Hand-over after the visit to a specialist maker of bench assembly equipment, who sells through dealers to small electronics and appliance shops.

They want a benchtop gantry that dispenses two-part adhesive from a twin cartridge, with a cooled mixer and two work tables. The operator loads one table while the other gets its bead. Each table needs its own start. Expect 200 machines a year.

**Work.** Flat strips 30 to 35 mm wide, 2 to 3 mm thick and up to 170 mm long, with glue anywhere along them. Other fixtures will follow, so each table must carry 15 kg. The head must take a further 6 kg, for a camera for instance.

**Motion.** 800 mm/s sideways and front to back, 350 mm/s vertically. The needle must return to within 0.1 mm.

**Adhesive.** 4:1 cartridges of 310 ml, with two barrels of 47 mm outside diameter side by side, a screwed-on static mixer of 10 mm with a plain 6 mm tip, and Luer-lock needles. The glue needs about 11 bar, and the shops have air at 6 bar. The mixer must stay at 2 to 5 °C in a room at 25 °C. Operators change cartridges without tools.

**Place.** An open bench with drips and dust, but no washing down. Everything, moving parts included, stays within 1,400 mm of width, 850 mm of depth and 1,300 mm above the bench. Two people lift it, so 70 kg at most. Supply is 230 V.

**Safety and service.** A latching stop takes power off every drive, and the head must not drop. Dealers do repairs with ordinary hand tools and catalogue spares.

The maker has a general machine shop with turning, milling, sheet work, welding and assembly. Its regular suppliers cover castings, forgings, mouldings, extrusions, rubber, springs, gears, circuit boards, heat treatment and coating.

---

**What the work asks of the travels**

The strips lie on fixtures with a top of 186 by 190 mm, and the needle must reach all of it. Front to back, a table passes its 190 mm under the needle and then comes forward, until its rear edge stands 116.5 mm ahead of the needle and the operator can load it. With 3.5 mm to spare that makes 310 mm.

The table centres stand 304 mm apart, so the tops reach 245 mm to either side of the machine's centre. A sideways travel of 500 mm takes the needle from -253 to +247 mm. Vertical travel is 100 mm, from 14 mm below the fixture's top to 86 mm above it.

**Tables that move, under a beam that stands still**

A bridge running over two fixed tables would sweep above the operator's hands and carry beam and head on every move. I fix the beam and give each table its own axis. A loaded table is 15 + 3.2 = 18.2 kg.

The columns stand outside the 660 mm base. On the deck, their two widths of 35 mm would cut the travel to 430 mm, and the outer edges of both fixtures would be lost.

**A gun that leans**

Ram, cartridge and mixer in line reach 933 mm up the gun's axis. Upright, the gun would top out at 299 + 933 + 60 = 1,292 mm, 8 mm under the limit. Its barrels would also stand where the tip valve must go: the valve would move from 16 to at least √(37.5² - 23.5²) = 29 mm ahead of the mixer, with more mixed glue in an uncooled passage.

Leaning 32.5 degrees, the gun peaks at 1,167 mm and leaves the valve's place free. The price is width: at the right end of travel the cylinder reaches 778 mm from the machine's centre.

**One belt axis, used four times**

Each axis has two miniature profile rails on seats milled in one set-up, with a 15 mm toothed belt between them. A screw of 20 mm lead would have to turn at 2,400 rpm for 800 mm/s, where a stepper has little torque left; the belt needs only 667 rpm.

- **X and Y:** a 24-tooth pulley of 11.46 mm pitch radius turns 1.33 N m at speed into 116 N. The worst mass is on X: 5.9 + 10.2 + 6 = 22.1 kg, so 5.2 m/s² before friction, and full speed after about 61 mm.
- **Z:** head and payload weigh 16.2 × 9.81 = 159 N. A direct 20-tooth pulley would give 2,400 / 9.55 = 251 N at rest and less on the move, and a 2 N m brake would hold only 209 N. A 2:1 belt stage gives 258 N at full speed. The output pulley has its own shaft in two bearings, so the head does not hang on the motor's.
- **Z rails:** the gun's line is 108 mm ahead of the belt, which puts 159 × 108 / 76 = 226 N on a pair of blocks. If the head's mass lies as much as 250 mm aside, the lean adds 523 N sideways. The blocks are rated at 2.84 kN.

A full motor step is 72 / 200 = 0.36 mm on X and Y, so the drivers must microstep. Urethane buffers stand 2 mm past each travel and take ½ × 22.1 × 0.8² = 7 J.

**Pushing glue at 11 bar with 6 bar air**

The cartridge's pistons are 42 and 21 mm across, 1,732 mm² together. A 63 mm cylinder gives 1,870 N at 6 bar, which is 10.8 bar in the glue. A 50 mm one would give 6.8 bar.

The ram pushes 40 mm in front of the 12 mm back plate. Alone, that plate would bow by 86,000 × 486² / (8 × 69,000 × 14,400) = 2.6 mm, while the plungers have 0.5 mm of play in the smaller barrel. A windowed rib, 50 mm deep, is therefore screwed and dowelled behind it. I estimate 0.4 mm with the rib, to be tested.

A valve at the needle ends the bead, since glue under pressure would go on oozing after the ram is vented. Its PEEK seat can be renewed.

**Keeping the mixer cold**

The mixer lies in a groove of an aluminium block, on a 30 W Peltier element inside PTFE insulators. Water carries the heat to a radiator beside the slide. With 40 W into 2 W/K, the warm side runs at 25 + 20 = 45 °C. The acetal junction block below the mixer is not cooled, so it comes off downward for cleaning.

**Drips, strips and fixtures**

A sheet cover spans each Y axis from end to end. The saddle is a channel that passes under the cover and up both sides, with 3 mm of clearance at each. Fixtures are phenolic laminate with acetal clamps, on a plate with M5 threads on a 25 mm grid and two dowels.

**Making 200 a year**

Side frames, Y beds, columns, beam and Z body are 6063 extrusions, sawn and then milled only where rails, joints, drives or cables need it. Covers and most of the large plates are laser-cut, and the covers bent where needed. Short 6061 parts are milled from plate. At this volume moulds and casting dies are not worth their lead time, so shapes stay open to a cutter from two sides. Covers that reach round rigid parts have 0.3 mm of play per side.

Rails, motors, belts, cylinder, valves, cooling units, controller, drivers and supplies are catalogue parts that a dealer can order.

**Power, stop and moving lines**

A 48 V supply feeds the drivers and a 24 V supply the rest. The stop works a two-channel safety relay, which cuts the drivers' supply and, by its own path, the brake and valve coils. The Z brake then holds 2,000 × 2 / 9.55 = 419 N, 2.6 times the loaded head. The ram is vented and the tip shuts.

Head cables rise in the left column and run through the beam. With two air hoses they enter a carrier behind it: a 12.6 mm bundle and two of 7.5 mm, side by side in 40 mm. Hoses to the gun bow forward, which gives slack for the Z travel.

**Putting it together and getting back in**

Side frames and cross members come first, then the tray with its electrics. Each axis gets its rails and drive aside, and its belt is shut in the anchor at the bench. Left column, beam and right column follow on dowels, then the Z unit and the gun. The decks slide in last from the rear, so a dealer reaches the electrics from above.

For a new cartridge, two wing screws are eased. It slides back 7 mm, which frees the 6 mm of mixer tip in the junction, and lifts out.

**Check against the brief**

- Strips and glue area: met. The clamps reach all the widths and thicknesses, and the needle covers both fixture tops. The grip on 3 mm strips is to be tested.
- A start for each table: met. Loading during dispensing: missed, since no guard keeps the operator's hands off the other table while it moves. Within the space still free, each table needs an interlocked guard, which must also shield the operator at the right table from the gun that leans over it while the left one gets its bead. Opening a guard must stop its own table, and the head only while that works there, or loading would halt the other bead; the risk that remains still has to be assessed at the place of use. I have to work out how the guards open clear of the gun's sweep, and a safe path for each table's driver and for the head's two, since the one relay cuts all four together.
- 800 and 350 mm/s with 15 and 6 kg: met by calculation.
- Return within 0.1 mm: to be tested. The motors have no encoders, so a lost step goes unseen until the next homing. The cross members also sag under a 15 kg load, by 147 × 148³ × 452³ / (3 × 69,000 × 20,000 × 600³) = 0.05 mm with clamped ends and all of it on one member. At the loading place the table stands 98 mm ahead of the front member, which makes that 0.05 × 318 / 220 = 0.07 mm, and more if the joints give. Both tables rest on these members, so loading one also shifts the other's height while it gets its bead; the return must be tested with that load put on and taken off. If it fails, the cross members must be deeper than their 20 mm.
- About 11 bar: 10.8 bar before seal friction; to be tested. Friction can only lower it; if the glue then gets too little, a booster must raise the ram's air to 7 bar, for 10.8 × 7 / 6 = 12.6 bar. That bows the gun by 0.4 × 7 / 6 = 0.47 mm of the plungers' 0.5 mm, so the rib must first be tested at that force.
- Plungers clear of the barrels: missed. They have 0.1 mm left at full force only while the crosshead stands square. With its own play of 0.37 mm they need 0.4 + 0.37 = 0.77 mm and have 0.5 mm. The hardener's plunger must go from 20 to 18 mm, so that its 19 mm disc governs, with 1 mm of play. The unequal pistons also push the rod sideways; how far has still to be worked out.
- 2 to 5 °C: to be tested in the block, and missed at the mixer's ends. The block takes in 58 of its 84 mm; inlet and tip lie outside. Block and insulators must reach over them, unless the maker allows them to be warmer, which I have yet to ask.
- Cartridge change without tools: met.
- Space: met before guards, at about 1,210 mm wide, 745 mm deep and 1,167 mm high, with the base left of the bay's middle; to be checked with the guards, open as well as shut.
- 70 kg: first estimate 54 kg. The sum of the parts is 38.7 + 5.9 + 6.4 + 10.2 = 61 kg without cables and hoses; to be weighed. Guards and balancing cylinder come on top, so the guards may have to lift off for carrying.
- 230 V and stop: met.
- Held head: met on a stop or a power cut, but missed if a Z belt breaks. The brake sits on the motor, behind both belts. A balancing air cylinder between Z body and slide, with a small tank behind a non-return valve, must bear at least the loaded head's 159 N, since a gas spring would soon wear out at a stroke for every bead; the drive then has to hold the bare head down. Its bore, the tank's size and a place clear of hoses and gun over the whole Z travel have still to be worked out.
- Hand tools and catalogue spares: met for the bought units, except for bearings, dowels and clinch parts, which need a press. The interface board and the machined parts come from the maker, who must also sell idlers, pulley shaft and plates with their pressed parts fitted, the shaft together with the large pulley that sits between its bearings.
- Drips and dust: block wipers and overlapping covers only; to be tested.

Thin margins that I accept:

- In a full-speed overrun the Y end screws see about 4.2 kN against a proof load of 5.1 kN.
- A Z guide block passes the idler's flange with 0.8 mm.
- The fill of the cable carrier needs a trial fit.

I have yet to put the guards, the balancing cylinder, the thinner plunger and, unless the maker allows warmer mixer ends, the longer cold block and insulators into the model that follows. All of them hold up its release.

design.py (build123d, millimetres) builds the pieces and their assembly, and ends with product, the parts list, where each made piece names the folder of its shop programs. Its other words: bodies: what moves as one, the first standing still; joins: how the copies of a body hold; joints: a tree, each at 0 in the pose drawn; flexible: thin and springy; couples: gears, screws, belts and cables; followers: pushed along until they touch; cables: drawn only; order: each copy with the way it comes from, and how far; show: about six seconds of the product at work; pushed: stays until it is moved on; carries: the load of its use; yearly: how many are made in a year; spec: the ratings, loads, sizes and flows of such a product; drives: what moves each axis; tools: tool points with their payload. Part 1 of 6:

FILE: design.py
"""Benchtop two-table glue dispensing gantry with a cooled 1:4 cartridge gun."""
import math
from collections import defaultdict, namedtuple

from build123d import *


X, Y, Z = Vector(1, 0, 0), Vector(0, 1, 0), Vector(0, 0, 1)
BOTH = (-1, 1)
CUT = Mode.SUBTRACT

# Metric screws: pitch, clearance hole and counterbore; head diameter, head height and key
PITCH = {3: 0.5, 4: 0.7, 5: 0.8, 6: 1, 8: 1.25}
TAP_DRILL = {3: 2.5, 4: 3.3, 5: 4.2, 6: 5, 8: 6.8}
CLEARANCE = {3: 3.4, 4: 4.5, 5: 5.5, 6: 6.6, 8: 9}
COUNTERBORE = {3: 6.5, 4: 7.5, 5: 9.5, 6: 11, 8: 14}
CAP_HEAD = {3: (5.5, 3, 2.5), 4: (7, 4, 3), 5: (8.5, 5, 4), 6: (10, 6, 5), 8: (13, 8, 6)}  # ISO 4762
BUTTON_HEAD = {3: (5.7, 1.65, 2), 4: (7.6, 2.2, 2.5), 5: (9.5, 2.75, 3), 6: (10.5, 3.3, 4)}  # ISO 7380
SUNK_HEAD = {3: (6.72, 1.86, 2), 4: (8.96, 2.48, 2.5), 5: (11.2, 3.1, 3)}  # ISO 10642
NUT = {3: (5.5, 2.4), 4: (7, 3.2), 16: (24, 14.8)}  # ISO 4032: across flats, height
PRESS, RING_PRESS, JOURNAL_PRESS = 0.02, 0.01, 0.006  # interference of dowels, and of outer and inner bearing rings
DOWEL_PLAY, REAM_RUN_OUT = 0.03, 0.6  # in the piece that comes off; the reamer stops so far short of the floor
WASHER_T = {3: 0.5, 4: 0.8}  # ISO 7089
CLINCH_HOLE = 4.2  # for an M3 self-clinching nut
CORD, GLAND, GLAND_L = 1.5, 1.2, 2  # O-rings: cord, squeezed 20%, in a closed gland filled to 74%
G18, G18_PITCH = 9.73, 0.907  # G1/8 pipe thread

# Sheet metal
SHEET = 1.5
BEND_R = 1.5
CORNER_GAP = 0.3
COVER_PLAY = 0.3  # on each side, where a sheet cover reaches round a rigid piece

# Base
BASE_W, BASE_D = 660, 560
FOOT_H, FOOT_Y = 20, 215
TRAY_T = 2
TRAY_Z = FOOT_H + TRAY_T
DECK_Z, DECK_T = 140, 2.5
DECK_LEDGE, DECK_PLAY, DECK_FLANGE = 5, 0.3, 16  # the decks slide out to the rear, which opens the electrics from above
DECK_SCREW_X, DECK_SCREW_Y = 26, 272
SIDE_W, SIDE_WALL = 30, 2.5
SIDE_X = (BASE_W - SIDE_W) / 2
SIDE_WEBS, SIDE_WEB_T = (34, 102), 14  # heights of the solid webs that take the screws
SIDE_SLOT = 7
TRAY_SCREWS = (-260, -70, 70)
CROSS_W, CROSS_H, CROSS_Y, CROSS_SCREW = 30, 20, 110, 8
CABLE_HOLE, CABLE_HOLE_Z = 25, 68  # from the base into the left column

# Fascia and lower front
SLOPE_TOP_Y, NOSE_Y, NOSE_TOP_Z, NOSE_BOTTOM_Z, FRONT_Y = -298, -355, 95, 66, -335
FASCIA_W = BASE_W + 2 * COVER_PLAY  # between its cheeks
CHEEK_END_Y, CHEEK_SCREW_Y = -255, -267
BUTTON_HOLE, BUTTON_DOWN_SLOPE = 22.3, 44  # IEC 60947-5-1 22 mm hole
BUTTON_X = {"left start": -250, "reset": 64, "purge": 126, "stop": 188, "right start": 250}
ROCKER_X, SOCKET_X, FRONT_PARTS_Z = 256, -260, 41
SOCKET_CUT, SOCKET_SCREWS = (19.6, 11.2), 25  # DE-9 D-sub

# Rear panel
REAR_PARTS_Z = 78
INLET_X, INLET_CUT = 255, (27.5, 32)  # IEC 60320 C14
FAN_X = 50
THERMOSTAT_X, THERMOSTAT_CUT = -55, 45  # 1/16 DIN
REAR_VENT_X = -245

# Electrics on the tray: middle, size and screw pattern
Unit = namedtuple("Unit", "at size holes screw")
SUPPLY_48 = Unit([(205, 30)], (115, 215, 30), (50, 150), 4)
SUPPLY_24 = Unit([(70, 0)], (97, 129, 30), (77, 105), 3)
DRIVER = Unit([(-95, 55), (-95, -50), (-225, 55), (-225, -50)], (118, 76, 34), (112, 0), 3)
CONTROLLER = Unit([(-170, -215)], (170, 100, 28), (160, 80), 3)
FILTER = Unit([(205, -200)], (70, 44, 28), (60, 0), 3)
RELAY = Unit([(92, -200)], (76, 60, 32), (68, 0), 3)
TRAY_STUDS = {"inlet": (225, 185), "rear": (225, 165), "front": (258, -185)}  # earth points
PANEL_STUD, FASCIA_STUD, FRAME_EARTH_Y, TAG_T = (205, 40), (290, -344), -185, 0.8
MAINS_CLIP, MAINS_CLIPS = (20, 10, 5.4), [(279, y) for y in (-90, 10, 110)]
MOTOR_OPENING, MOTOR_HATCH, MOTOR_HATCH_SCREWS = (62, 80), (88, 90), 76  # under each Y motor
TRAY_VENT = (40, -270)
BOARD_AT, BOARD, BOARD_T, BOARD_HOLES, BOARD_STANDOFF = (-15, -200), (120, 80), 1.6, (110, 70), 8
BOARD_TERMINALS = {"drives": (-28, 33, 8), "48 V": (-1, 33, 2), "cooler": (13.5, 33, 3), "24 V": (30, 33, 2), "fan": (43, 33, 2),  # middle, poles
                   "inputs": (-33, -33, 5), "coils": (2, -33, 8), "relay": (31.5, -33, 3), "logic": (45.5, -33, 2)}
BOARD_PITCH, BOARD_CORNER = 5.08, 2

# Linear axes. Each has its own frame: x along the travel, z up from the face that carries the motor.
Rail = namedtuple("Rail", "width height waist pitch top gap block_w block_l steel_l holes thread offset spread")
RAIL_15 = Rail(15, 10, 12.6, 40, 16, 4, 32, 42.1, 26.7, (20, 25), 4, 30, 40)  # MGN15C
RAIL_12 = Rail(12, 8, 10, 25, 13, 3, 27, 34.7, 21.7, (15, 20), 3.5, 28.5, 38)  # MGN12C
RAIL_SINK = 4.5
Stepper = namedtuple("Stepper", "length torque running")  # N mm, at rest and at 700 rpm on 48 V
PLAIN_MOTOR, BRAKED_MOTOR = Stepper(76, 1900, 1330), Stepper(82, 2400, 1300)
Drive = namedtuple("Drive", "length travel middle pose anchor idler pulley teeth rail rail_l home stepper")
Y_DRIVE = Drive(534, 310, -35, -190, 13, -237, 228, 24, RAIL_15, 454, -1, PLAIN_MOTOR)
X_DRIVE = Drive(BASE_W, 500, 0, -11, 13, -295.5, 300, 24, RAIL_15, 642, -1, PLAIN_MOTOR)
Z_DRIVE = Drive(324, 100, 35, 25, 3, -47, 142, 20, RAIL_12, 230, 1, BRAKED_MOTOR)
WEB_T, CHANNEL_W, SHOULDER = 6, 36, 1
CARRIAGE_Z, CARRIAGE_T, CARRIAGE_L = 32, 7, 120
CARRIAGE_TOP = CARRIAGE_Z + CARRIAGE_T
MOTOR, MOTOR_REAR, MOTOR_FLANGE, MOTOR_HOLES, MOTOR_PILOT = 56.4, 14, 5, 47.14, 38.1  # NEMA 23
SHAFT_D, SHAFT_L, FLAT_DEPTH, BRAKE_L = 8, 21, 0.5, 38
MOTOR_PLUG_END = -MOTOR / 2 - 10
PULLEY_PASSAGE, PILOT_DEPTH = 28, 2
BELT_PITCH, BELT_W, BELT_Z, BELT_BACK, BELT_LAND, BELT_TOOTH = 3, 15, 19, 0.8, 0.38, 1.1  # 3GT
PULLEY_HUB_D, PULLEY_HUB_L, PULLEY_FLANGE_T, PULLEY_FACE = 18, 7.5, 1.2, 16.3
PULLEY_Z = BELT_Z - PULLEY_FACE / 2 - PULLEY_FLANGE_T - PULLEY_HUB_L
IDLER_D, IDLER_FLANGE_D, IDLER_W, IDLER_FLANGE_T, IDLER_LIP_D = 19.96, 24.5, 18.4, 1.2, 13
Bearing = namedtuple("Bearing", "bore d width inner")
IDLER_BEARING, SHAFT_BEARING = Bearing(5, 16, 5, 8.5), Bearing(10, 22, 6, 13.8)  # 625, 6900
BEARING_D, BEARING_W = IDLER_BEARING.d, IDLER_BEARING.width
POST_D, POST_NECK_D, POST_BORE, POST_SHOULDER, POST_H = 11.5, 8, 5.2, 9, BELT_Z - BEARING_W
TENSIONER_T, TENSIONER_SCREW, TENSIONER_TRAVEL = 6, (16, 23), 6
ANCHOR_L, ANCHOR_W, ANCHOR_BOTTOM, ANCHOR_SCREW, CLAMP_SCREWS_Z, CLAMP_T = 26, 10.5, 11, 8, (9.7, 28.3), 3
TONGUE_W, TONGUE_Z = 10, 6.6
ANCHOR_TEETH = [(k + 0.5) * BELT_PITCH for k in range(-4, 4)]
FLAG_T, FLAG_REACH = 1, 35  # from the middle of the anchor; in an overrun only the flag reaches the sensor, and runs through it
SENSOR_AT, SENSOR_HOLES, SENSOR_BASE, SENSOR_LEAD, LEAD_HOLE = 27, 9, 2.5, 8.5, 5
BUFFER_D, BUFFER_L, BUFFER_STUD, BUFFER_Z, OVERTRAVEL = 14, 15, 8, 36, 2  # it meets the carriage's end face, and takes 7 J in 7 mm
BUFFER_POST = 70  # under the rear buffer of a table and the lower one of Z

# Z reduction, 2 to 1. Its frame is that of the Z axis, moved to the pulley shaft.
GEAR_TEETH, GEAR_CENTRES, GEAR_EFFICIENCY = (24, 48), 65, 0.95
CASE_DEPTH, CASE_FLOOR, CASE_ROOM, CASE_RELIEF = 37, 7, (14.5, 26), (-30, 4)  # radii round both pulleys; end and depth of the way for the sensor's lead
CASE_HEAD, CASE_TAIL, MOTOR_PLATE_TAIL = [(28.5, 12), (15, 37), (-36, 37)], [(-46, 21.5), (-82.5, 15)], [(-46, 29), (-94, 29)]  # half outlines
CASE_SCREW_Y, CASE_SCREWS_X, LID_SCREW_X, LID_DOWEL_X = 32, (-19, 10), -30, -5
MOTOR_PLATE_T, MOTOR_SLIDE = 8, 4  # the motor slides so far to take the belt
GEAR_SEAT_D, GEAR_HUB_D, END_PLAY = 12, 22, 0.1
Z_MOTOR_Z = -CASE_DEPTH - MOTOR_PLATE_T

# Y axes and tables
Y_AXIS_X, BED_Z = 152, SIDE_WEBS[1] + CROSS_H / 2
BED_W, BED_WALL, BED_PAD_EDGE, BED_LIP_T, BED_SCREW_Y = 106, 3, 39.5, 1.7, 45
END_BLOCK_T, END_SCREW = (BASE_D - Y_DRIVE.length) / 2 - SHEET - COVER_PLAY, (35, 12)
Y_COVER_W, Y_COVER_Z, Y_COVER_EDGE, Y_COVER_SCREW = 120, 168, 12, (45, 146)
SADDLE_W, RISER_T, RISER_SCREW = 150, 12, 45
TABLE_Z, TABLE, TABLE_T, TABLE_GRID = 182, (180, 170), 8, 25
FIXTURE_Y, FIXTURE_W, FIXTURE_D, FIXTURE_H, FIXTURE_FLOOR, FIXTURE_CHANNEL = -208, 204, 190, 28, 9, 150
FIXTURE_DOWEL_Y = 68
NEST_W, NEST_T, NEST_SCREW_X = 186, 18, 84
PROP_AT, PROP_D = (28, 85), 8
DATUM_AT, DATUM_D = (0, 12), 8  # a flush brass pin, on which the needle is set
GROOVE_ROWS, GROOVE_W, GROOVE_DEPTH, GROOVE_START = (-52, 26), 26, 3, 14
CLAMP_X, FINGER = 30, (26, 18, 10)
NOSE_L, NOSE_GAP, NOSE_LEAD = 5, 1.5, 2  # of a clamp: length, height over the fixture and lead-in
LOCATOR_AT, LOCATOR, LOCATOR_FLOOR = (28, 80), (18, 12, 15), 5

# Columns and beam
COLUMN_W, COLUMN_D, COLUMN_FRONT = 35, 130, 150
COLUMN_X, COLUMN_Y = (BASE_W + COLUMN_W) / 2, COLUMN_FRONT + COLUMN_D / 2
COLUMN_WALL, COLUMN_END_WALL, COLUMN_WEB, COLUMN_WEB_T, COLUMN_DOWEL = 2.5, 6, 29, 17, 47
COLUMN_BEAD = (8, 13)  # fills the inner front corner, for the X buffer
BEAM_Z, BEAM_H = 441, 100
COLUMN_TOP = BEAM_Z + BEAM_H / 2 - SHEET
BEAM_FRONT, BEAM_BACK, BEAM_WALL, BEAM_BOLT_Y, BEAM_DOWEL_Y = 44, -59, 2.5, 38, -46  # in the X axis' frame
BEAM_Y = COLUMN_FRONT + BEAM_FRONT
BEAM_WINDOW, BEAM_OUTLET_X, BEAM_OUTLET = (68, 61), 150, 40
HATCH_AT, HATCH, HATCH_SCREWS = (-292, 9), (74, 72), [(-298, BEAM_BOLT_Y), (-266, BEAM_BOLT_Y)]  # over the tensioner
BEAM_COVER_H, BEAM_COVER_SCREW = 74, (359, 17)
X_CARRIAGE_W, X_ARM_T, X_ARM_TOP, X_ARM_SCREW = 92, 8, 48, (41, 42)
X_ARMS, X_DOWEL = ((-26, 26), (34, 46), (54, 70)), 17
Z_OFFSET = 25  # of the Z unit on the X carriage, so that the needle reaches the outer edges of both fixtures
CARRIER_TRAY, CARRIER_TRAY_Z, CARRIER_SCREWS = (-325, 110, 62), 388, (-250, -90, 70)  # from x, to x, width
CARRIER_Y, CARRIER_R, CARRIER_FIXED_X, CARRIER_END = 290, 52, 20, (30, 44, 22)
CARRIER_LINKS, CARRIER_PITCH = 18, 25
LOOM_D, WRAP_D = 12.6, 7.5  # four cables as a bundle; a hose in its spiral wrap

# Z unit
Z_UNIT_X = X_DRIVE.pose + Z_OFFSET
Z_BODY_W, Z_BODY_D, Z_BODY_WALL, Z_BODY_MID, Z_CAP_T = 108, 44, 7, 550, 8
Z_BACK_Y = BEAM_Y - X_ARM_TOP
Z_TOP = Z_BODY_MID + Z_DRIVE.length / 2 + Z_CAP_T
Z_PAD_EDGE, Z_RELIEF, Z_CAP_SCREWS = 36, 8, (22, 37)
Z_COVER_W, Z_COVER_SCREW = 82, 30
Z_ARM, Z_EAR = (42, 46), (46.5, 54.5)
SLIDE_W, SLIDE_T, SLIDE_TOP, SLIDE_BOTTOM = 114, 10, 642, 438
SLIDE_CORNER = (10, 16)  # cut off for the gun's rib
SLIDE_SCREW_X, SLIDE_SCREWS_Z = 50, (552, 590, 628)
SLIDE_Y = Z_BACK_Y - Z_EAR[1] - SLIDE_T
HOOD_L, HOOD_H, HOOD_LAP, HOOD_SCREWS_Z = 187, 76, 14, (656, 694)  # motor cover
HOOD_W = Z_BODY_W + 2 * (COVER_PLAY + SHEET)
BRACKET_W, BRACKET_SCREW = 64, (23, 553)  # carrier bracket
PLUG_AT, PLUG_HOLE = (-25, 70), 21  # on the motor cover, from the middle of the Z body's back
SOLENOID, SOLENOID_HOLES = (60, 27, 18), (8, -9)  # 4V110 body
RAM_VALVE_AT, TIP_SOLENOID_AT = (28, 24), (-19, -38)

# Gun. Its frame: x up the leaning axis from 12 mm below the mixer's outlet, z forward from the back plate's face.
LEAN = 32.5
GUN_ORIGIN = (-17, 299)
TILT_T, BACK_T, GUN_AXIS = 10, 12, 40
TILT_Y = SLIDE_Y - TILT_T
TILT_LEFT = -46
TILT_TOP, TILT_FOOT = 547, [(-26, 293), (-26, 330)]
TILT_EDGE, TILT_CORNER_X = [(55, 7), (269, 7)], 95  # along the gun's rib, in the gun's frame
TILT_SCREWS = [(10, 451), (10, 472), (10, 493), (10, 514), (-37, 514), (-37, 472)]
TILT_DOWELS = [(-6, 514), (45, 462)]
GUN_SEAT, GUN_SCREWS, GUN_DOWELS = (196, 29), (88, 24), 120
BACK_W, BACK_END, SPARE_HOLE = 100, 728, (387, 38)
RIB, RIB_T, RIB_DEPTH, RIB_NOSE = (84, 640), 12, 50, (176, 20)  # behind the back plate; its shallow nose passes the Z unit
RIB_WINDOWS, RIB_CHORDS = ((210, 252), (272, 340), (354, 446), (460, 560)), (8, 12)
RIB_SCREWS, RIB_DOWELS = (92, 136, 200, 262, 575, 630), (155, 604)
RIB_DOWEL_DEPTH, RIB_SLOT_L = 9, 10  # the lower dowel locates the rib in a hole; the upper one aligns it in a slot
COLD_FROM, COLD_TO, COLD_W, JACKET_W, JACKET_H, JACKET_SCREWS, JACKET_TOP_SCREW = 20, 78, 40, 62, 49, (16, 25.5), 12
COLD_MID = (COLD_FROM + COLD_TO) / 2
PELTIER, PELTIER_T, WATER_BLOCK_T, HOSE_Y, HOSE_D = 40, 4, 12, 10, 6
GAP_PAD_FREE, GAP_PAD_T = 2, 1.6  # keeps the stack pressed whatever its tolerances
CUT_OUT_D, CUT_OUT_T = 9, 4  # on the water block
JACKET_INSIDE, LUG_Y = COLD_W / 2 + 0.2, HOSE_Y + 5
MIXER_D, MIXER_TIP_D, MIXER_TIP, MIXER_NUT, MIXER_NUT_D = 10, 6, 12, (84, 110), 30
MIXER_PLAY, MIXER_END_GAP, MIXER_GLAND, MIXER_LEAD_IN = 0.3, 1.5, 15, 0.8  # of its tip in the junction block
YOKE_T, YOKE_H, NECK_D, NECK_END = 12, 56, 20, 96
KEY_Y, KEY_D, KEY_L = -40.5, 6, 10  # a pin in the yoke: it holds the cartridge's front down, and bars one that is turned over
CARTRIDGE, BARREL_D, BORES, BORE_DEPTH, PISTON_L, PISTON_PLAY = (124, 323), 47, (42, 21), 194, 10, 0.5
BARREL_PLAY = 0.02
LOADING_GAP = 7  # with its jaws eased the cartridge slides back this far, which frees the mixer's tip, and then lifts out
PISTON_TRAVEL = BORE_DEPTH - PISTON_L - PISTON_PLAY
RAM_STROKE = LOADING_GAP + PISTON_PLAY + PISTON_TRAVEL  # of the cylinder's 200: the cartridge is empty first
TAPE, TAPE_T = (186, 270), 0.3
CRADLES, CRADLE_T, CRADLE_H, CRADLE_SCREW = (172, 285), 12, 28, 24
JAW_L, JAW_T, JAW_BEND, JAW_TIP, JAW_HEEL, JAW_SCREW_Z = 28, 3, 30, 17, 8, 10
HOSE_WINDOW_AT, HOSE_WINDOW = (250, -24), (44, 22)
PLUNGER_D, DISC_T, DISC_PLAY = 20, 6, 2
PLUNGER_THREADS = [(5, 12), (8, 20)]  # size and depth at each end
CROSSHEAD_AT, CROSSHEAD = 562, (13, 70, 35)
SHOE_PLAY = 0.5  # between the crosshead and the back plate
CYLINDER_AT, CYLINDER_L, CYLINDER_CAP, CYLINDER_CAP_L, CYLINDER_BORE = 612, 321, 78, 32, 63  # ISO 15552, 63 x 200
CYLINDER_HOLES, CYLINDER_BOSS, ROD_D, ROD_THREAD, ROD_THREAD_L = 56.5, 45, 20, 16, 32
CYLINDER_PORT_Y = 20
CYLINDER_PLATE, CYLINDER_PLATE_SCREWS = (15, 96, 80), (-40, -16, 16, 40)
PUMP_AT, PUMP, PUMP_HOLES = (330, -51), (56, 30, 30), (12, 8)
RADIATOR_AT, RADIATOR, RADIATOR_FAN, RADIATOR_FAN_T, RADIATOR_FAN_HOLES = (111, 625), (76, 63, 24), 60, 15, 50
GUARD_WIRE = 1.6
RADIATOR_MOUNT, RADIATOR_MOUNT_T = (33, 83, 595, 641), 10
RADIATOR_MOUNT_SCREWS, RADIATOR_SCREWS = [(43, 626), (64, 606)], [(78, 602), (78, 634)]

# Tip valve
VALVE_X, VALVE_AHEAD, VALVE_D, VALVE_Z, VALVE_LIFT = -14, 16, 28, (384, 440), 2
MIXER_Y = TILT_Y - BACK_T - GUN_AXIS
VALVE_Y = MIXER_Y - VALVE_AHEAD
VALVE_SCREWS_Z, VALVE_DOWELS_Z, VALVE_BACK, VALVE_PORT_Z = (390, 404), (397, 429), 13, 397
SPACER = (16, 50)
JUNCTION_Z, JUNCTION_RIGHT, JUNCTION_Y, JUNCTION_FACE = (293, 317.5), -2, (-10, 28), 18
NOZZLE_D, NOZZLE_GLANDS_Z, NOZZLE_LEAD_IN, SLIP = 8, (298, 309), 0.5, 0.1  # the valve's nozzle runs right through the junction block
SEAT_Z, SEAT_D, SEAT_L, SEAT_BORE, STEM_TIP_D = 300.5, 5, 3, 1.2, 2.2  # 43 MPa on the PEEK seat at 6 bar
PISTON_Z, FOLLOW_UP = 415.5, 1.5  # the stroke that is left when the stem is on its seat
PLUG_CORD, PLUG_GLAND = 1, (6.5, 0.8)  # under the head of the screw that shuts the cross passage
JUNCTION_SCREWS = [(-22, -2), (-22, 18)]  # from the needle
HOLDER_T, HOLDER_TOP, SHELF_T, HOLDER_SCREWS_Z = 9, 445, 5, (305, 435)
HOLDER_DOWELS_Z = (320, 420)
NEEDLE_Z = 262

# Air box
AIR_BOX, AIR_BOX_Z = (63, 120, 200), 400
AIR_BOX_X = -BASE_W / 2 - COLUMN_W - AIR_BOX[0] / 2
AIR_PARTS = {"gauge": (446, 40.5), "throttle": (398, 12.5), "regulator": (352, 28.5), "inlet": (319, 13.5)}  # height, hole
AIR_OUTLETS, BULKHEAD_HOLE = [(3, 44), (15, 68), (-14, 66)], 14.5  # on top: from the middle, from the front
AIR_STANDOFFS_Z = (330, 441)


# ---------------------------------------------------------------- features

def grid(a, b):
    """The corners of a hole pattern a x b."""
    return sorted({(i * a / 2, j * b / 2) for i in BOTH for j in BOTH})


def facing(at, way, x=None):
    """A place at a point, with its z along a direction."""
    return Plane(origin=at, x_dir=x, z_dir=way).location


def block(x0, x1, y0, y1, z0, z1, mode=Mode.ADD):
    with Locations(((x0 + x1) / 2, (y0 + y1) / 2, (z0 + z1) / 2)):
        Box(abs(x1 - x0), abs(y1 - y0), abs(z1 - z0), mode=mode)


def boss(points, way, d, length, mode=Mode.ADD):
    with Locations(*[facing(p, way) for p in points]):
        Cylinder(d / 2, length, align=(Align.CENTER, Align.CENTER, Align.MIN), mode=mode)


def drilled(points, way, d, depth):
    boss(points, way, d, depth, CUT)


def blind(points, way, d, depth):
    """Holes that end in the drill's point."""
    drilled(points, way, d, depth)
    with Locations(*[facing(Vector(p) + way * depth, way) for p in points]):
        Cone(d / 2, 0, 0.3 * d, align=(Align.CENTER, Align.CENTER, Align.MIN), mode=CUT)


def tapped(points, way, m, depth, through=False):
    """Threaded holes; a blind one is drilled three pitches deeper."""
    drilled(points, way, m, depth)
    if not through:
        drilled(points, way, TAP_DRILL[m], depth + 3 * PITCH[m])


def reamed(points, way, d, depth):
    """Blind holes for dowels."""
    drilled(points, way, d, depth + REAM_RUN_OUT)


def lead_in(points, way, d, size):
    with Locations(*[facing(p, way) for p in points]):
        Cone(d / 2 + size, d / 2, size, align=(Align.CENTER, Align.CENTER, Align.MIN), mode=CUT)


def cleared(points, way, m, depth, counterbore=0):
    drilled(points, way, CLEARANCE[m], depth)
    if counterbore:
        drilled(points, way, COUNTERBORE[m], counterbore)


def countersunk(points, way, m, depth):
    drilled(points, way, CLEARANCE[m], depth)
    with Locations(*[facing(p, way) for p in points]):
        Cone(SUNK_HEAD[m][0] / 2, m / 2, SUNK_HEAD[m][1], align=(Align.CENTER, Align.CENTER, Align.MIN), mode=CUT)


def pad(plane, points, size, r, amount, mode=Mode.ADD):
    """Rectangles with round corners, extruded from a plane; with CUT they are pockets and windows."""
    with BuildSketch(plane) as outline:
        with Locations(*points):
            if 2 * r >= min(size):
                SlotOverall(max(size), min(size), rotation=90 * (size[1] > size[0]))
            else:
                RectangleRounded(*size, r)
    extrude(outline.sketch, amount, dir=plane.z_dir, mode=mode)


def prism(plane, points, amount, r=0, mode=Mode.ADD):
    with BuildSketch(plane) as outline:
        Polygon(*points, align=None)
        if r:
            fillet(outline.vertices(), r)
    extrude(outline.sketch, amount, dir=plane.z_dir, mode=mode)


def mirrored(half):
    """An outline from its half on the side of +y."""
    return half + [(x, -y) for x, y in half[::-1]]


def hexagon(z, flats, height, mode=Mode.ADD):
    with BuildSketch(Plane.XY.offset(z)) as outline:
        RegularPolygon(flats / 2, 6, major_radius=False)
    extrude(outline.sketch, height, mode=mode)


def turned(profile, mode=Mode.ADD):
    """A (radius, z) outline revolved about z."""
    with BuildSketch(Plane.XZ) as half:
        Polygon(*profile, align=None)
    revolve(half.sketch, Axis.Z, mode=mode)


def folded(plane, points, length, t=SHEET):
    """A strip of sheet whose middle runs through the points, bent at one thickness, centred on the plane."""
    points = [Vector(*p) for p in points]
    ways = [(b - a).normalized() for a, b in zip(points, points[1:])]
    with BuildSketch(plane) as section:
        with BuildLine():
            for side in BOTH:
                offsets = [Z.cross(w) * side * t / 2 for w in ways]
                last = points[0] + offsets[0]
                for corner, a, b, off_a, off_b in zip(points[1:], ways, ways[1:], offsets, offsets[1:]):
                    setback = 1.5 * t * math.tan(math.radians(a.get_angle(b)) / 2)
                    start, end = corner - a * setback + off_a, corner + b * setback + off_b
                    Line(last, start)
                    TangentArc(start, end, tangent=a)
                    last = end
                Line(last, points[-1] + offsets[-1])
            for p, w in ((points[0], ways[0]), (points[-1], ways[-1])):
                Line(p - Z.cross(w) * t / 2, p + Z.cross(w) * t / 2)
        make_face()
    extrude(section.sketch, length / 2, both=True)


def pan(length, width, depths):
    """A sheet with its outside on z = 0 and flanges bent down on the sides +x, +y, -x, -y."""
    edge = BEND_R + SHEET
    inset = [edge * bool(d) for d in depths]
    halves = [length / 2, width / 2] * 2
    block(inset[2] - length / 2, length / 2 - inset[0], inset[3] - width / 2, width / 2 - inset[1], -SHEET, 0)
    for k, depth in enumerate(depths):
        if depth:
            out, half, before, after = X.rotate(Axis.Z, 90 * k), halves[k], inset[k - 1], inset[(k + 1) % 4]
            along, run = Z.cross(out), 2 * halves[k - 1] - before - after
            folded(Plane(along * (before - after) / 2, out, -along), [(half - edge - 1, -SHEET / 2), (half - SHEET / 2, -SHEET / 2), (half - SHEET / 2, -depth)], run)
            a, b = (halves[k - 1] - (SHEET + CORNER_GAP) * bool(i) for i in (before, after))
            prism(Plane(out * (half - SHEET), along, out), [(-a, -depth), (b, -depth), (b, -edge - SHEET), (-a, -edge - SHEET)], SHEET)


# ---------------------------------------------------------------- what the four linear axes share

def pitch_radius(teeth):
    return teeth * BELT_PITCH / (2 * math.pi)


IDLER_PITCH_R = IDLER_D / 2 + BELT_TOOTH + BELT_LAND


def idler_y(drive):
    """The idler stands so that the clamped run of the belt is parallel to the rails."""
    return round(pitch_radius(drive.teeth) - IDLER_PITCH_R, 2)


def anchor_y(drive):
    """The toothed face of the belt anchor."""
    return round(pitch_radius(drive.teeth) - BELT_LAND, 2)


def seat_z(drive):
    return CARRIAGE_Z - drive.rail.top


def rail_holes(drive):
    count = (drive.rail_l - 10) // drive.rail.pitch + 1
    return [(k - (count - 1) / 2) * drive.rail.pitch for k in range(count)]


def rail_screws(drive):
    return [(drive.middle + x, side * drive.rail.offset) for side in BOTH for x in rail_holes(drive)]


def block_screws(drive):
    return [(x + a, y + b) for x, y in grid(2 * drive.rail.spread, 2 * drive.rail.offset) for a, b in grid(*drive.rail.holes)]


def anchor_screws(drive):
    return [(drive.anchor + side * ANCHOR_SCREW, anchor_y(drive) - ANCHOR_W / 2) for side in BOTH]


def tensioner_screws(drive):
    return [(drive.idler + TENSIONER_SCREW[0], idler_y(drive) + side * TENSIONER_SCREW[1]) for side in BOTH]


def sensor_place(drive):
    return drive.middle + drive.anchor + drive.home * (drive.travel / 2 + SENSOR_AT), anchor_y(drive) - ANCHOR_W - FLAG_T / 2


def level(points, z):
    return [(x, y, z) for x, y in points]


def bed_features(drive):
    """Rail seats with their shoulders, and the holes for rails, pulley, tensioner and home sensor."""
    seat, edge = seat_z(drive), drive.rail.offset + drive.rail.width / 2
    block(-drive.length / 2, drive.length / 2, -edge - 2 * (drive.rail is RAIL_12) - 0.5, edge, seat, seat + SHOULDER, CUT)
    tapped(level(rail_screws(drive), seat), -Z, 3, 8)
    drilled([(drive.pulley, 0, 0)], Z, PULLEY_PASSAGE, WEB_T)
    tapped(level(tensioner_screws(drive), 0), Z, 4, 9.5)
    pad(Plane.XY, [(drive.idler, idler_y(drive))], (POST_D + 0.5 + TENSIONER_TRAVEL, POST_D + 0.5), POST_D, WEB_T, CUT)
    x, y = sensor_place(drive)
    tapped([(x, y + side * SENSOR_HOLES / 2, 0) for side in BOTH], Z, 3, WEB_T, through=True)
    drilled([(x - drive.home * SENSOR_LEAD, y, 0)], Z, LEAD_HOLE, WEB_T)


def motor_seat(drive):
    drilled([(drive.pulley, 0, 0)], Z, MOTOR_PILOT + 0.1, PILOT_DEPTH)
    tapped([(drive.pulley + x, y, 0) for x, y in grid(MOTOR_HOLES, MOTOR_HOLES)], Z, 4, 9.5)


def carriage_holes(drive):
    cleared(level(block_screws(drive) + anchor_screws(drive), CARRIAGE_TOP), -Z, 3, CARRIAGE_T)


def make_belt_anchor():
    half = [(TONGUE_W / 2, TONGUE_Z), (TONGUE_W / 2 + 3, ANCHOR_BOTTOM), (ANCHOR_L / 2, ANCHOR_BOTTOM), (ANCHOR_L / 2, CARRIAGE_Z)]
    with BuildPart() as anchor:
        prism(Plane.XZ, half + [(-x, z) for x, z in half[::-1]], ANCHOR_W)
        fillet(anchor.edges().filter_by(Axis.Y).filter_by_position(Axis.X, -TONGUE_W, TONGUE_W), 3.5)
        pad(Plane.XY, [(x, 0) for x in ANCHOR_TEETH], (2, 2.5), 1, CARRIAGE_Z, CUT)  # eight 3GT teeth
        tapped([(side * ANCHOR_SCREW, -ANCHOR_W / 2, CARRIAGE_Z) for side in BOTH], -Z, 3, 7)
        cleared([(0, 0, z) for z in CLAMP_SCREWS_Z], -Y, 3, ANCHOR_W)
    return anchor.part


def make_belt_plate():
    """It backs six teeth and ends short of the guide block. Its screws pass above and below the belt."""
    half = [(TONGUE_W / 2, TONGUE_Z), (-TONGUE_W / 2, TONGUE_Z), (-ANCHOR_L / 2, ANCHOR_BOTTOM + 1)]
    with BuildPart() as plate:
        prism(Plane.XY, half + [(x, 2 * BELT_Z - z) for x, z in half[::-1]], CLAMP_T, 2)
        tapped([(0, z, 0) for z in CLAMP_SCREWS_Z], Z, 3, CLAMP_T, through=True)
    return plate.part


def make_home_flag():
    w, tip, low, high = TONGUE_W / 2, FLAG_REACH, ANCHOR_BOTTOM, 2 * BELT_Z - TONGUE_Z
    with BuildPart() as flag:
        prism(Plane.XY.offset(-FLAG_T / 2), [(-w, TONGUE_Z), (w, TONGUE_Z), (w, low), (tip, low), (tip, low + 6), (w, low + 6), (w, high), (-w, high)], FLAG_T, 1)
        cleared([(0, z, -FLAG_T / 2) for z in CLAMP_SCREWS_Z], Z, 3, FLAG_T)
    return flag.part


def make_idler():
    r, rim, half, face = IDLER_D / 2, IDLER_FLANGE_D / 2, IDLER_W / 2, IDLER_W / 2 - IDLER_FLANGE_T
    seat, lip = (BEARING_D - RING_PRESS) / 2, IDLER_LIP_D / 2  # N7 seat for two 625 bearings
    with BuildPart() as idler:
        turned([(lip, -half), (rim, -half), (rim, -face), (r, -face), (r, face), (rim, face), (rim, half),
                (seat + 0.4, half), (seat, half - 0.4), (seat, -BEARING_W), (lip, -BEARING_W)])
    return idler.part


def make_idler_post():
    with BuildPart() as post:
        turned([(POST_BORE / 2, 0), (POST_D / 2, 0), (POST_D / 2, POST_SHOULDER - 0.4), (POST_D / 2 - 0.4, POST_SHOULDER), (POST_NECK_D / 2, POST_SHOULDER),
                (POST_NECK_D / 2, POST_H), (POST_BORE / 2, POST_H)])
    return post.part


def make_tensioner():
    x, y = TENSIONER_SCREW
    with BuildPart() as plate:
        pad(Plane.XY, [(x / 2 + 2, 0)], (x + 20, 2 * y + 13), 3, TENSIONER_T)
        pad(Plane.XY, [(x, side * y) for side in BOTH], (CLEARANCE[4] + TENSIONER_TRAVEL, CLEARANCE[4]), 3, TENSIONER_T, CUT)
        tapped([(0, 0, 0)], Z, 5, TENSIONER_T, through=True)
    return plate.part


def rail_section(rail, length, play=0, mode=Mode.ADD):
    w, n, h = rail.width / 2 + play, rail.waist / 2 + play, rail.height
    half = [(w, 0), (w, h * 0.45), (n, h * 0.58), (n, h * 0.68), (w, h * 0.8), (w, h + play)]
    prism(Plane.YZ.offset(-length / 2), half + [(-y, z) for y, z in half[::-1]], length, mode=mode)


def make_rail(drive):
    with BuildPart() as rail:
        rail_section(drive.rail, drive.rail_l)
        holes = [(x, 0, drive.rail.height) for x in rail_holes(drive)]
        drilled(holes, -Z, 3.5, drive.rail.height)
        drilled(holes, -Z, 6, RAIL_SINK)
    return rail.part


def make_guide_block(rail):
    with BuildPart() as guide:
        block(-rail.steel_l / 2, rail.steel_l / 2, -rail.block_w / 2, rail.block_w / 2, rail.gap, rail.top)
        block(-rail.block_l / 2, rail.block_l / 2, 0.5 - rail.block_w / 2, rail.block_w / 2 - 0.5, rail.gap, rail.top - 0.5)  # end caps and wipers
        rail_section(rail, rail.block_l, 0.03, CUT)
        drilled(level(grid(*rail.holes), rail.top), -Z, 3, rail.thread)
    return guide.part


def motor_section(top, length):
    """A length of the motor's body, with its corners relieved for the screw heads."""
    pad(Plane.XY.offset(top), [(0, 0)], (MOTOR, MOTOR), 4, -length)
    pad(Plane.XY.offset(top), grid(MOTOR, MOTOR), (18.5, 18.5), 4.5, -length, CUT)


def motor_socket_z(stepper):
    return MOTOR_REAR / 2 - stepper.length


def make_motor_caps(stepper):
    z = motor_socket_z(stepper)
    with BuildPart() as caps:
        motor_section(MOTOR_REAR - stepper.length, MOTOR_REAR)
        pad(Plane.XY, [(0, 0)], (MOTOR, MOTOR), 4, -MOTOR_FLANGE)
        boss([(0, 0, 0)], Z, MOTOR_PILOT, 1.6)
        drilled(level(grid(MOTOR_HOLES, MOTOR_HOLES), 0), -Z, 5.1, MOTOR_FLANGE)
        drilled([(0, 0, 2)], -Z, SHAFT_D + 0.05, stepper.length - 2)
        block(-MOTOR / 2 - 6, -MOTOR / 2, -10, 10, z - 5, z + 6)  # socket
        plug_section(z, CUT)
    return caps.part


def plug_section(z, mode=Mode.ADD):
    block(MOTOR_PLUG_END, -MOTOR / 2, -8.5, 8.5, z - 3.5, z + 3.5, mode)
    block(MOTOR_PLUG_END, -MOTOR / 2, -3, 3, z, z + 5, mode)  # key


def make_motor_plug(stepper):
    with BuildPart() as plug:
        plug_section(motor_socket_z(stepper))
    return plug.part


def make_motor_stator(stepper):
    with BuildPart() as stator:
        motor_section(-MOTOR_FLANGE, stepper.length - MOTOR_FLANGE - MOTOR_REAR)
        drilled([(0, 0, 0)], -Z, 35.4, stepper.length)
    return stator.part


def make_motor_rotor(stepper):
    r, tail, rear = SHAFT_D / 2, 4.1 - stepper.length, MOTOR_REAR + 0.1 - stepper.length
    with BuildPart() as rotor:
        turned([(0, tail), (r, tail), (r, rear), (17.5, rear), (17.5, -MOTOR_FLANGE - 0.1), (r, -MOTOR_FLANGE - 0.1),
                (r, SHAFT_L - 0.5), (r - 0.5, SHAFT_L), (0, SHAFT_L)])
        block(-r, r, r - FLAT_DEPTH, r, 2, SHAFT_L, CUT)
    return rotor.part


def make_motor_brake():
    with BuildPart() as brake:
        motor_section(-BRAKED_MOTOR.length, BRAKE_L)
    return brake.part


def make_pulley(teeth, bore, hub=PULLEY_HUB_D):
    r, top = pitch_radius(teeth) - BELT_LAND, PULLEY_HUB_L + PULLEY_FLANGE_T + PULLEY_FACE
    with BuildPart() as pulley:
        with BuildSketch(Plane.XY.offset(top)):
            Circle(r)
            with PolarLocations(r, teeth):
                SlotOverall(2.56, 2, mode=CUT)
        extrude(amount=-PULLEY_FACE)
        boss([(0, 0, PULLEY_HUB_L), (0, 0, top)], Z, round(2 * r + 4), PULLEY_FLANGE_T)
        boss([(0, 0, 0)], Z, hub, PULLEY_HUB_L)
        drilled([(0, 0, 0)], Z, bore, top + PULLEY_FLANGE_T)
        for way in (X, Y):
            drilled([(0, 0, PULLEY_HUB_L / 2)], way, 4.04, hub)
    return pulley.part


Belt = namedtuple("Belt", "r ri span lead")  # pitch radii of the pulley and the other wheel, straight run, and how far before the pulley a gap between two teeth lies


def axis_belt(drive):
    return Belt(pitch_radius(drive.teeth), IDLER_PITCH_R, drive.pulley - drive.idler, drive.pulley - drive.pose - drive.anchor)


def mesh_angle(belt):
    """The turn of the pulley that brings its grooves to the belt's teeth."""
    return -math.degrees((BELT_PITCH / 2 - belt.lead) % BELT_PITCH / belt.r)


GEAR_RADII = [pitch_radius(teeth) for teeth in GEAR_TEETH]
GEAR_SLANT = math.asin((GEAR_RADII[1] - GEAR_RADII[0]) / GEAR_CENTRES)
GEAR_RUN = GEAR_CENTRES * math.cos(GEAR_SLANT)
GEAR_BELT = Belt(*GEAR_RADII, GEAR_RUN, (BELT_PITCH / 2 + GEAR_RUN + GEAR_RADII[1] * (GEAR_SLANT + math.radians(mesh_angle(axis_belt(Z_DRIVE))))) % BELT_PITCH)


def make_belt(r, ri, span, a):
    """About the pulley's axis, with one straight run along x."""
    slant = 2 * math.atan((ri - r) / span)
    b = a + r * (math.pi - slant)
    c = b + span
    d = c + ri * (math.pi + slant)

    def point(s, h):
        """s along the pitch line, h outside it."""
        if s <= c:
            turn, run = min(max(s - a, 0), b - a) / r, min(s - a, 0) + max(s - b, 0)
            x, y, radius = 0, 0, r + h
        else:
            turn, run = math.pi - slant + (min(s, d) - c) / ri, max(s - d, 0)
            x, y, radius = -span, r - ri, ri + h
        return x + radius * math.sin(turn) + run * math.cos(turn), y + radius * math.cos(turn) - run * math.sin(turn)

    form = [(-0.95, 0), (-0.45, BELT_TOOTH), (0.45, BELT_TOOTH), (0.95, 0)]
    inside = [point((k + 0.5) * BELT_PITCH + u, -BELT_LAND - h) for k in range(round((d + span - a) / BELT_PITCH)) for u, h in form]
    back = [Edge.make_line(point(p, BELT_BACK), point(q, BELT_BACK)) for p, q in ((d, a), (b, c))]
    back += [Edge.make_three_point_arc(*(point(s, BELT_BACK) for s in (p, (p + q) / 2, q))) for p, q in ((a, b), (c, d))]
    with BuildPart() as belt:
        extrude(Pos(0, 0, BELT_Z - BELT_W / 2) * Face(Wire(back), [Wire.make_polygon(inside)]), BELT_W, dir=Z, clean=False)
    return belt.part


def make_home_sensor():
    with BuildPart() as sensor:
        block(-3.5, 10, -7.5, 7.5, 0, SENSOR_BASE)
        block(4, 10, -5.5, 5.5, 0, 12)
        block(4, 10, -2.5, 2.5, 3.5, 12, CUT)
        drilled([(0, side * SENSOR_HOLES / 2, 0) for side in BOTH], Z, 3.2, SENSOR_BASE)
    return sensor.part


def make_buffer():
    with BuildPart() as buffer:
        boss([(0, 0, 1)], Z, BUFFER_D, BUFFER_L - 1)
        fillet(buffer.edges().sort_by(Axis.Z)[-1], 1)
    return buffer.part


def make_buffer_core():
    with BuildPart() as core:
        boss([(0, 0, 0)], Z, BUFFER_D, 1)
        boss([(0, 0, 0)], -Z, 5, BUFFER_STUD)
    return core.part


def make_buffer_post():
    with BuildPart() as post:
        hexagon(0, 8, BUFFER_POST)
        boss([(0, 0, 0)], -Z, 5, BUFFER_STUD)
        drilled([(0, 0, BUFFER_POST)], -Z, 5, BUFFER_STUD + 2)
    return post.part


def make_grommet(hole, bore, wall):
    r, rim = hole / 2, hole / 2 + 2
    with BuildPart() as grommet:
        turned([(bore / 2, 1.5), (rim, 1.5), (rim, 0), (r, 0), (r, -wall), (r + 0.8, -wall), (r, -wall - 2), (bore / 2, -wall - 2)])
    return grommet.part


def make_o_ring(bore, cord=CORD):
    with BuildPart() as ring:
        Torus((bore + cord) / 2, cord / 2)
    return ring.part


def make_mains_clip():
    w, l, h = MAINS_CLIP
    with BuildPart() as clip:
        block(-w / 2 - 5, w / 2 + 5, -l, l, 0, 1.2)
        block(-w / 2 - 1.2, w / 2 + 1.2, -l / 2, l / 2, 0, h + 1.2)
        block(-w / 2, w / 2, -l, l, 0, h, CUT)
    return clip.part


# ---------------------------------------------------------------- fasteners

def make_cap_screw(m, length):
    d, h, key = CAP_HEAD[m]
    with BuildPart() as screw:
        turned([(0, -length), (m * 0.38, -length), (m / 2, m * 0.12 - length), (m / 2, 0), (d / 2, 0), (d / 2, h * 0.9), (d * 0.45, h), (0, h)])
        hexagon(h, key, -h * 0.55, CUT)
    return screw.part


def make_button_screw(m, length):
    d, h, key = BUTTON_HEAD[m]
    with BuildPart() as screw:
        with BuildSketch(Plane.XZ):
            with BuildLine():
                Polyline((key * 0.62, h), (0, h), (0, -length), (m * 0.38, -length), (m / 2, m * 0.12 - length), (m / 2, 0), (d / 2, 0), (d / 2, h * 0.15))
                RadiusArc((key * 0.62, h), (d / 2, h * 0.15), d * 0.6)
            make_face()
        revolve(axis=Axis.Z)
        hexagon(h, key, -h * 0.6, CUT)
    return screw.part


def make_sunk_screw(m, length):
    d, h, key = SUNK_HEAD[m]
    with BuildPart() as screw:
        turned([(0, -length), (m * 0.4, -length), (m / 2, m * 0.1 - length), (m / 2, -h), (d / 2, 0), (0, 0)])
        hexagon(0, key, -h * 0.7, CUT)
    return screw.part


def make_set_screw(m, length):
    with BuildPart() as screw:
        turned([(0, -length), (m * 0.38, -length), (m / 2, m * 0.12 - length), (m / 2, 0), (0, 0)])
        hexagon(0, m / 2, -m / 2, CUT)
    return screw.part


def make_thumb_screw(m, length):
    """DIN 464."""
    with BuildPart() as screw:
        turned([(0, -length), (m / 2, -length), (m / 2, 0), (m, 0), (m, 1.5 * m), (2 * m, 1.5 * m), (2 * m, 2.4 * m), (0, 2.4 * m)])
        with Locations((0, 0, 2 * m)), PolarLocations(2 * m, 18):
            Box(0.2 * m, 0.2 * m, m, rotation=(0, 0, 45), mode=CUT)
    return screw.part


def make_wing_screw(m, length):
    """DIN 316."""
    half = [(0.8 * m, 0.4 * m), (2.5 * m, 1.7 * m), (2.4 * m, 2.6 * m), (1.4 * m, 2.6 * m), (0.5 * m, m)]
    with BuildPart() as screw:
        turned([(0, -length), (m / 2, -length), (m / 2, 0), (m, 0), (0.8 * m, 1.3 * m), (0, 1.3 * m)])
        prism(Plane.XZ.offset(-0.2 * m), half + [(-x, z) for x, z in half[::-1]], 0.4 * m, 0.4 * m)
    return screw.part


def make_nut(m, flats=None, height=None):
    with BuildPart() as nut:
        hexagon(0, flats or NUT[m][0], height or NUT[m][1])
        Hole(m / 2)
    return nut.part


def make_ring(bore, d, height):
    with BuildPart() as ring:
        turned([(bore / 2, 0), (d / 2, 0), (d / 2, height), (bore / 2, height)])
    return ring.part


def make_clinch_nut():
    with BuildPart() as nut:
        turned([(1.5, -0.9), (CLINCH_HOLE / 2, -0.9), (CLINCH_HOLE / 2, 0), (3.15, 0), (3.15, 1.5), (1.5, 1.5)])
    return nut.part


def make_dowel(d, length):
    with BuildPart() as dowel:
        boss([(0, 0, 0)], Z, d, length)
        chamfer(dowel.edges().filter_by(GeomType.CIRCLE), d / 10)
    return dowel.part


def make_bearing_inner(bearing):
    return make_ring(bearing.bore, bearing.inner, bearing.width)


def make_bearing_outer(bearing):
    with BuildPart() as ring:
        boss([(0, 0, 0)], Z, bearing.d, bearing.width)
        chamfer(ring.edges().filter_by(GeomType.CIRCLE), 0.3)
        Hole(bearing.inner / 2 + 0.05)
    return ring.part


# ---------------------------------------------------------------- base

def make_side_frame(side):
    """Extruded side of the base; side is -1 on the left and 1 on the right."""
    low, high = SIDE_WEBS
    outside, inward = side * SIDE_W / 2, -side * X
    with BuildPart() as frame:
        with BuildSketch(Plane.XZ):
            with Locations((0, (TRAY_Z + DECK_Z) / 2)):
                Rectangle(SIDE_W, DECK_Z - TRAY_Z)
            for z0, z1 in ((low + SIDE_WEB_T / 2, high - SIDE_WEB_T / 2), (high + SIDE_WEB_T / 2, DECK_Z - 13)):
                with Locations((0, (z0 + z1) / 2)):
                    RectangleRounded(SIDE_W - 2 * SIDE_WALL, z1 - z0, 3, mode=CUT)
            with Locations((0, DECK_Z)):  # T-slot
                Rectangle(SIDE_SLOT, 8, mode=CUT)
            with Locations((0, DECK_Z - 6.5)):
                RectangleRounded(13, 7, 1, mode=CUT)
            with Locations((-outside, DECK_Z)):  # ledge for the deck
                Rectangle(2 * DECK_LEDGE, 2 * DECK_T, mode=CUT)
        extrude(amount=BASE_D / 2, both=True)
        cleared([(outside, a * CROSS_Y + b * CROSS_SCREW, high) for a in BOTH for b in BOTH], inward, 6, SIDE_W, 7)
        reamed([(-outside, a * CROSS_Y, high) for a in BOTH], -inward, 4 + DOWEL_PLAY, 5)
        tapped([(outside, COLUMN_Y + a * COLUMN_WEB, z) for a in BOTH for z in SIDE_WEBS], inward, 8, 17)
        drilled([(outside, COLUMN_Y + a * COLUMN_DOWEL, high) for a in BOTH], inward, 6 - PRESS, SIDE_W)
        tapped([(outside, CHEEK_SCREW_Y, z) for z in SIDE_WEBS], inward, 4, 10)
        tapped([(0, BASE_D / 2, z) for z in SIDE_WEBS], -Y, 4, 10)
        tapped([(0, y, TRAY_Z) for y in TRAY_SCREWS], Z, 4, 10)
        tapped([(0, a * FOOT_Y, TRAY_Z) for a in BOTH], Z, 8, low + SIDE_WEB_T / 2 - TRAY_Z, through=True)
        if side < 0:
            drilled([(outside, COLUMN_Y, CABLE_HOLE_Z)], inward, CABLE_HOLE, SIDE_W)
        else:
            tapped([(-outside, FRAME_EARTH_Y, low)], -inward, 4, 9)
    return frame.part


def make_left_side_frame():
    return make_side_frame(-1)

def make_right_side_frame():
    return make_side_frame(1)


def make_cross_member():
    half = BASE_W / 2 - SIDE_W
    with BuildPart() as member:
        Box(2 * half, CROSS_W, CROSS_H)
        for side in BOTH:
            tapped([(side * half, a * CROSS_SCREW, 0) for a in BOTH], -side * X, 6, 14)
            reamed([(side * half, 0, 0)], -side * X, 4 - PRESS, 8)
        tapped([(a * Y_AXIS_X + b * BED_SCREW_Y, 0, CROSS_H / 2) for a in BOTH for b in BOTH], -Z, 5, 12)
        reamed(level(grid(2 * Y_AXIS_X, 0), CROSS_H / 2), -Z, 6 - PRESS, 11)
    return member.part


MIDDLE_DECK = Y_AXIS_X - BED_W / 2 - DECK_PLAY  # half its width
OUTER_DECK = (Y_AXIS_X + BED_W / 2 + DECK_PLAY, BASE_W / 2 - SIDE_W + DECK_LEDGE - DECK_PLAY)
DECK_SCREWS_X = (-sum(OUTER_DECK) / 2, DECK_SCREW_X, sum(OUTER_DECK) / 2)


def deck_strip(x0, x1, screw):
    with BuildPart() as strip:
        block(x0, x1, -BASE_D / 2, BASE_D / 2, -DECK_T, 0)
        countersunk([(screw, DECK_SCREW_Y, 0)], -Z, 3, DECK_T)
    return strip.part


def make_middle_deck():
    return deck_strip(-MIDDLE_DECK, MIDDLE_DECK, DECK_SCREWS_X[1])


def make_outer_deck():
    return deck_strip(*OUTER_DECK, DECK_SCREWS_X[2])


def unit_screws(unit):
    return [(x + a, y + b) for x, y in unit.at for a, b in grid(*unit.holes)]


BOARD_SCREWS = [(BOARD_AT[0] + x, BOARD_AT[1] + y) for x, y in grid(*BOARD_HOLES)]
MODULE_SCREWS = unit_screws(DRIVER) + unit_screws(CONTROLLER) + unit_screws(FILTER) + unit_screws(RELAY)
TRAY_HATCHES = [(side * Y_AXIS_X, Y_DRIVE.pulley) for side in BOTH]
TRAY_HATCH_SCREWS = [(x + side * MOTOR_HATCH_SCREWS / 2, y) for x, y in TRAY_HATCHES for side in BOTH]


def make_tray():
    mid_y, mid_z = FRONT_Y + TRAY_T / 2, FOOT_H + TRAY_T / 2
    front = Plane((0, FRONT_Y, FRONT_PARTS_Z), X, -Y)
    with BuildPart() as tray:
        folded(Plane.YZ, [(BASE_D / 2, mid_z), (mid_y, mid_z), (mid_y, NOSE_BOTTOM_Z - 0.5)], BASE_W - 1, TRAY_T)
        cleared([(side * SIDE_X, y, FOOT_H) for side in BOTH for y in TRAY_SCREWS] + level(TRAY_STUDS.values(), FOOT_H), Z, 4, TRAY_T)
        cleared(level(grid(2 * SIDE_X, 2 * FOOT_Y), FOOT_H), Z, 8, TRAY_T)
        for unit in (SUPPLY_48, SUPPLY_24):
            cleared(level(unit_screws(unit), FOOT_H), Z, unit.screw, TRAY_T)
        drilled(level(BOARD_SCREWS + MODULE_SCREWS + TRAY_HATCH_SCREWS, FOOT_H), Z, CLINCH_HOLE, TRAY_T)
        pad(Plane.XY.offset(FOOT_H), TRAY_HATCHES, MOTOR_OPENING, 4, TRAY_T, CUT)
        pad(Plane.XY.offset(FOOT_H), [(TRAY_VENT[0] + 12 * k, TRAY_VENT[1]) for k in range(-7, 8)], (4, 40), 2, TRAY_T, CUT)  # air inlet
        pad(front, [(ROCKER_X, 0)], (SWITCH_CUT_L, SWITCH_CUT_W), 0.3, -TRAY_T, CUT)
        pad(front, [(SOCKET_X, 0)], SOCKET_CUT, 2, -TRAY_T, CUT)
        drilled([(SOCKET_X + side * SOCKET_SCREWS / 2, FRONT_Y, FRONT_PARTS_Z) for side in BOTH], Y, 3.1, TRAY_T)
    return tray.part


def make_motor_hatch():
    with BuildPart() as hatch:
        pad(Plane.XY, [(0, 0)], MOTOR_HATCH, 4, SHEET)
        cleared(level(grid(MOTOR_HATCH_SCREWS, 0), 0), Z, 3, SHEET)
    return hatch.part
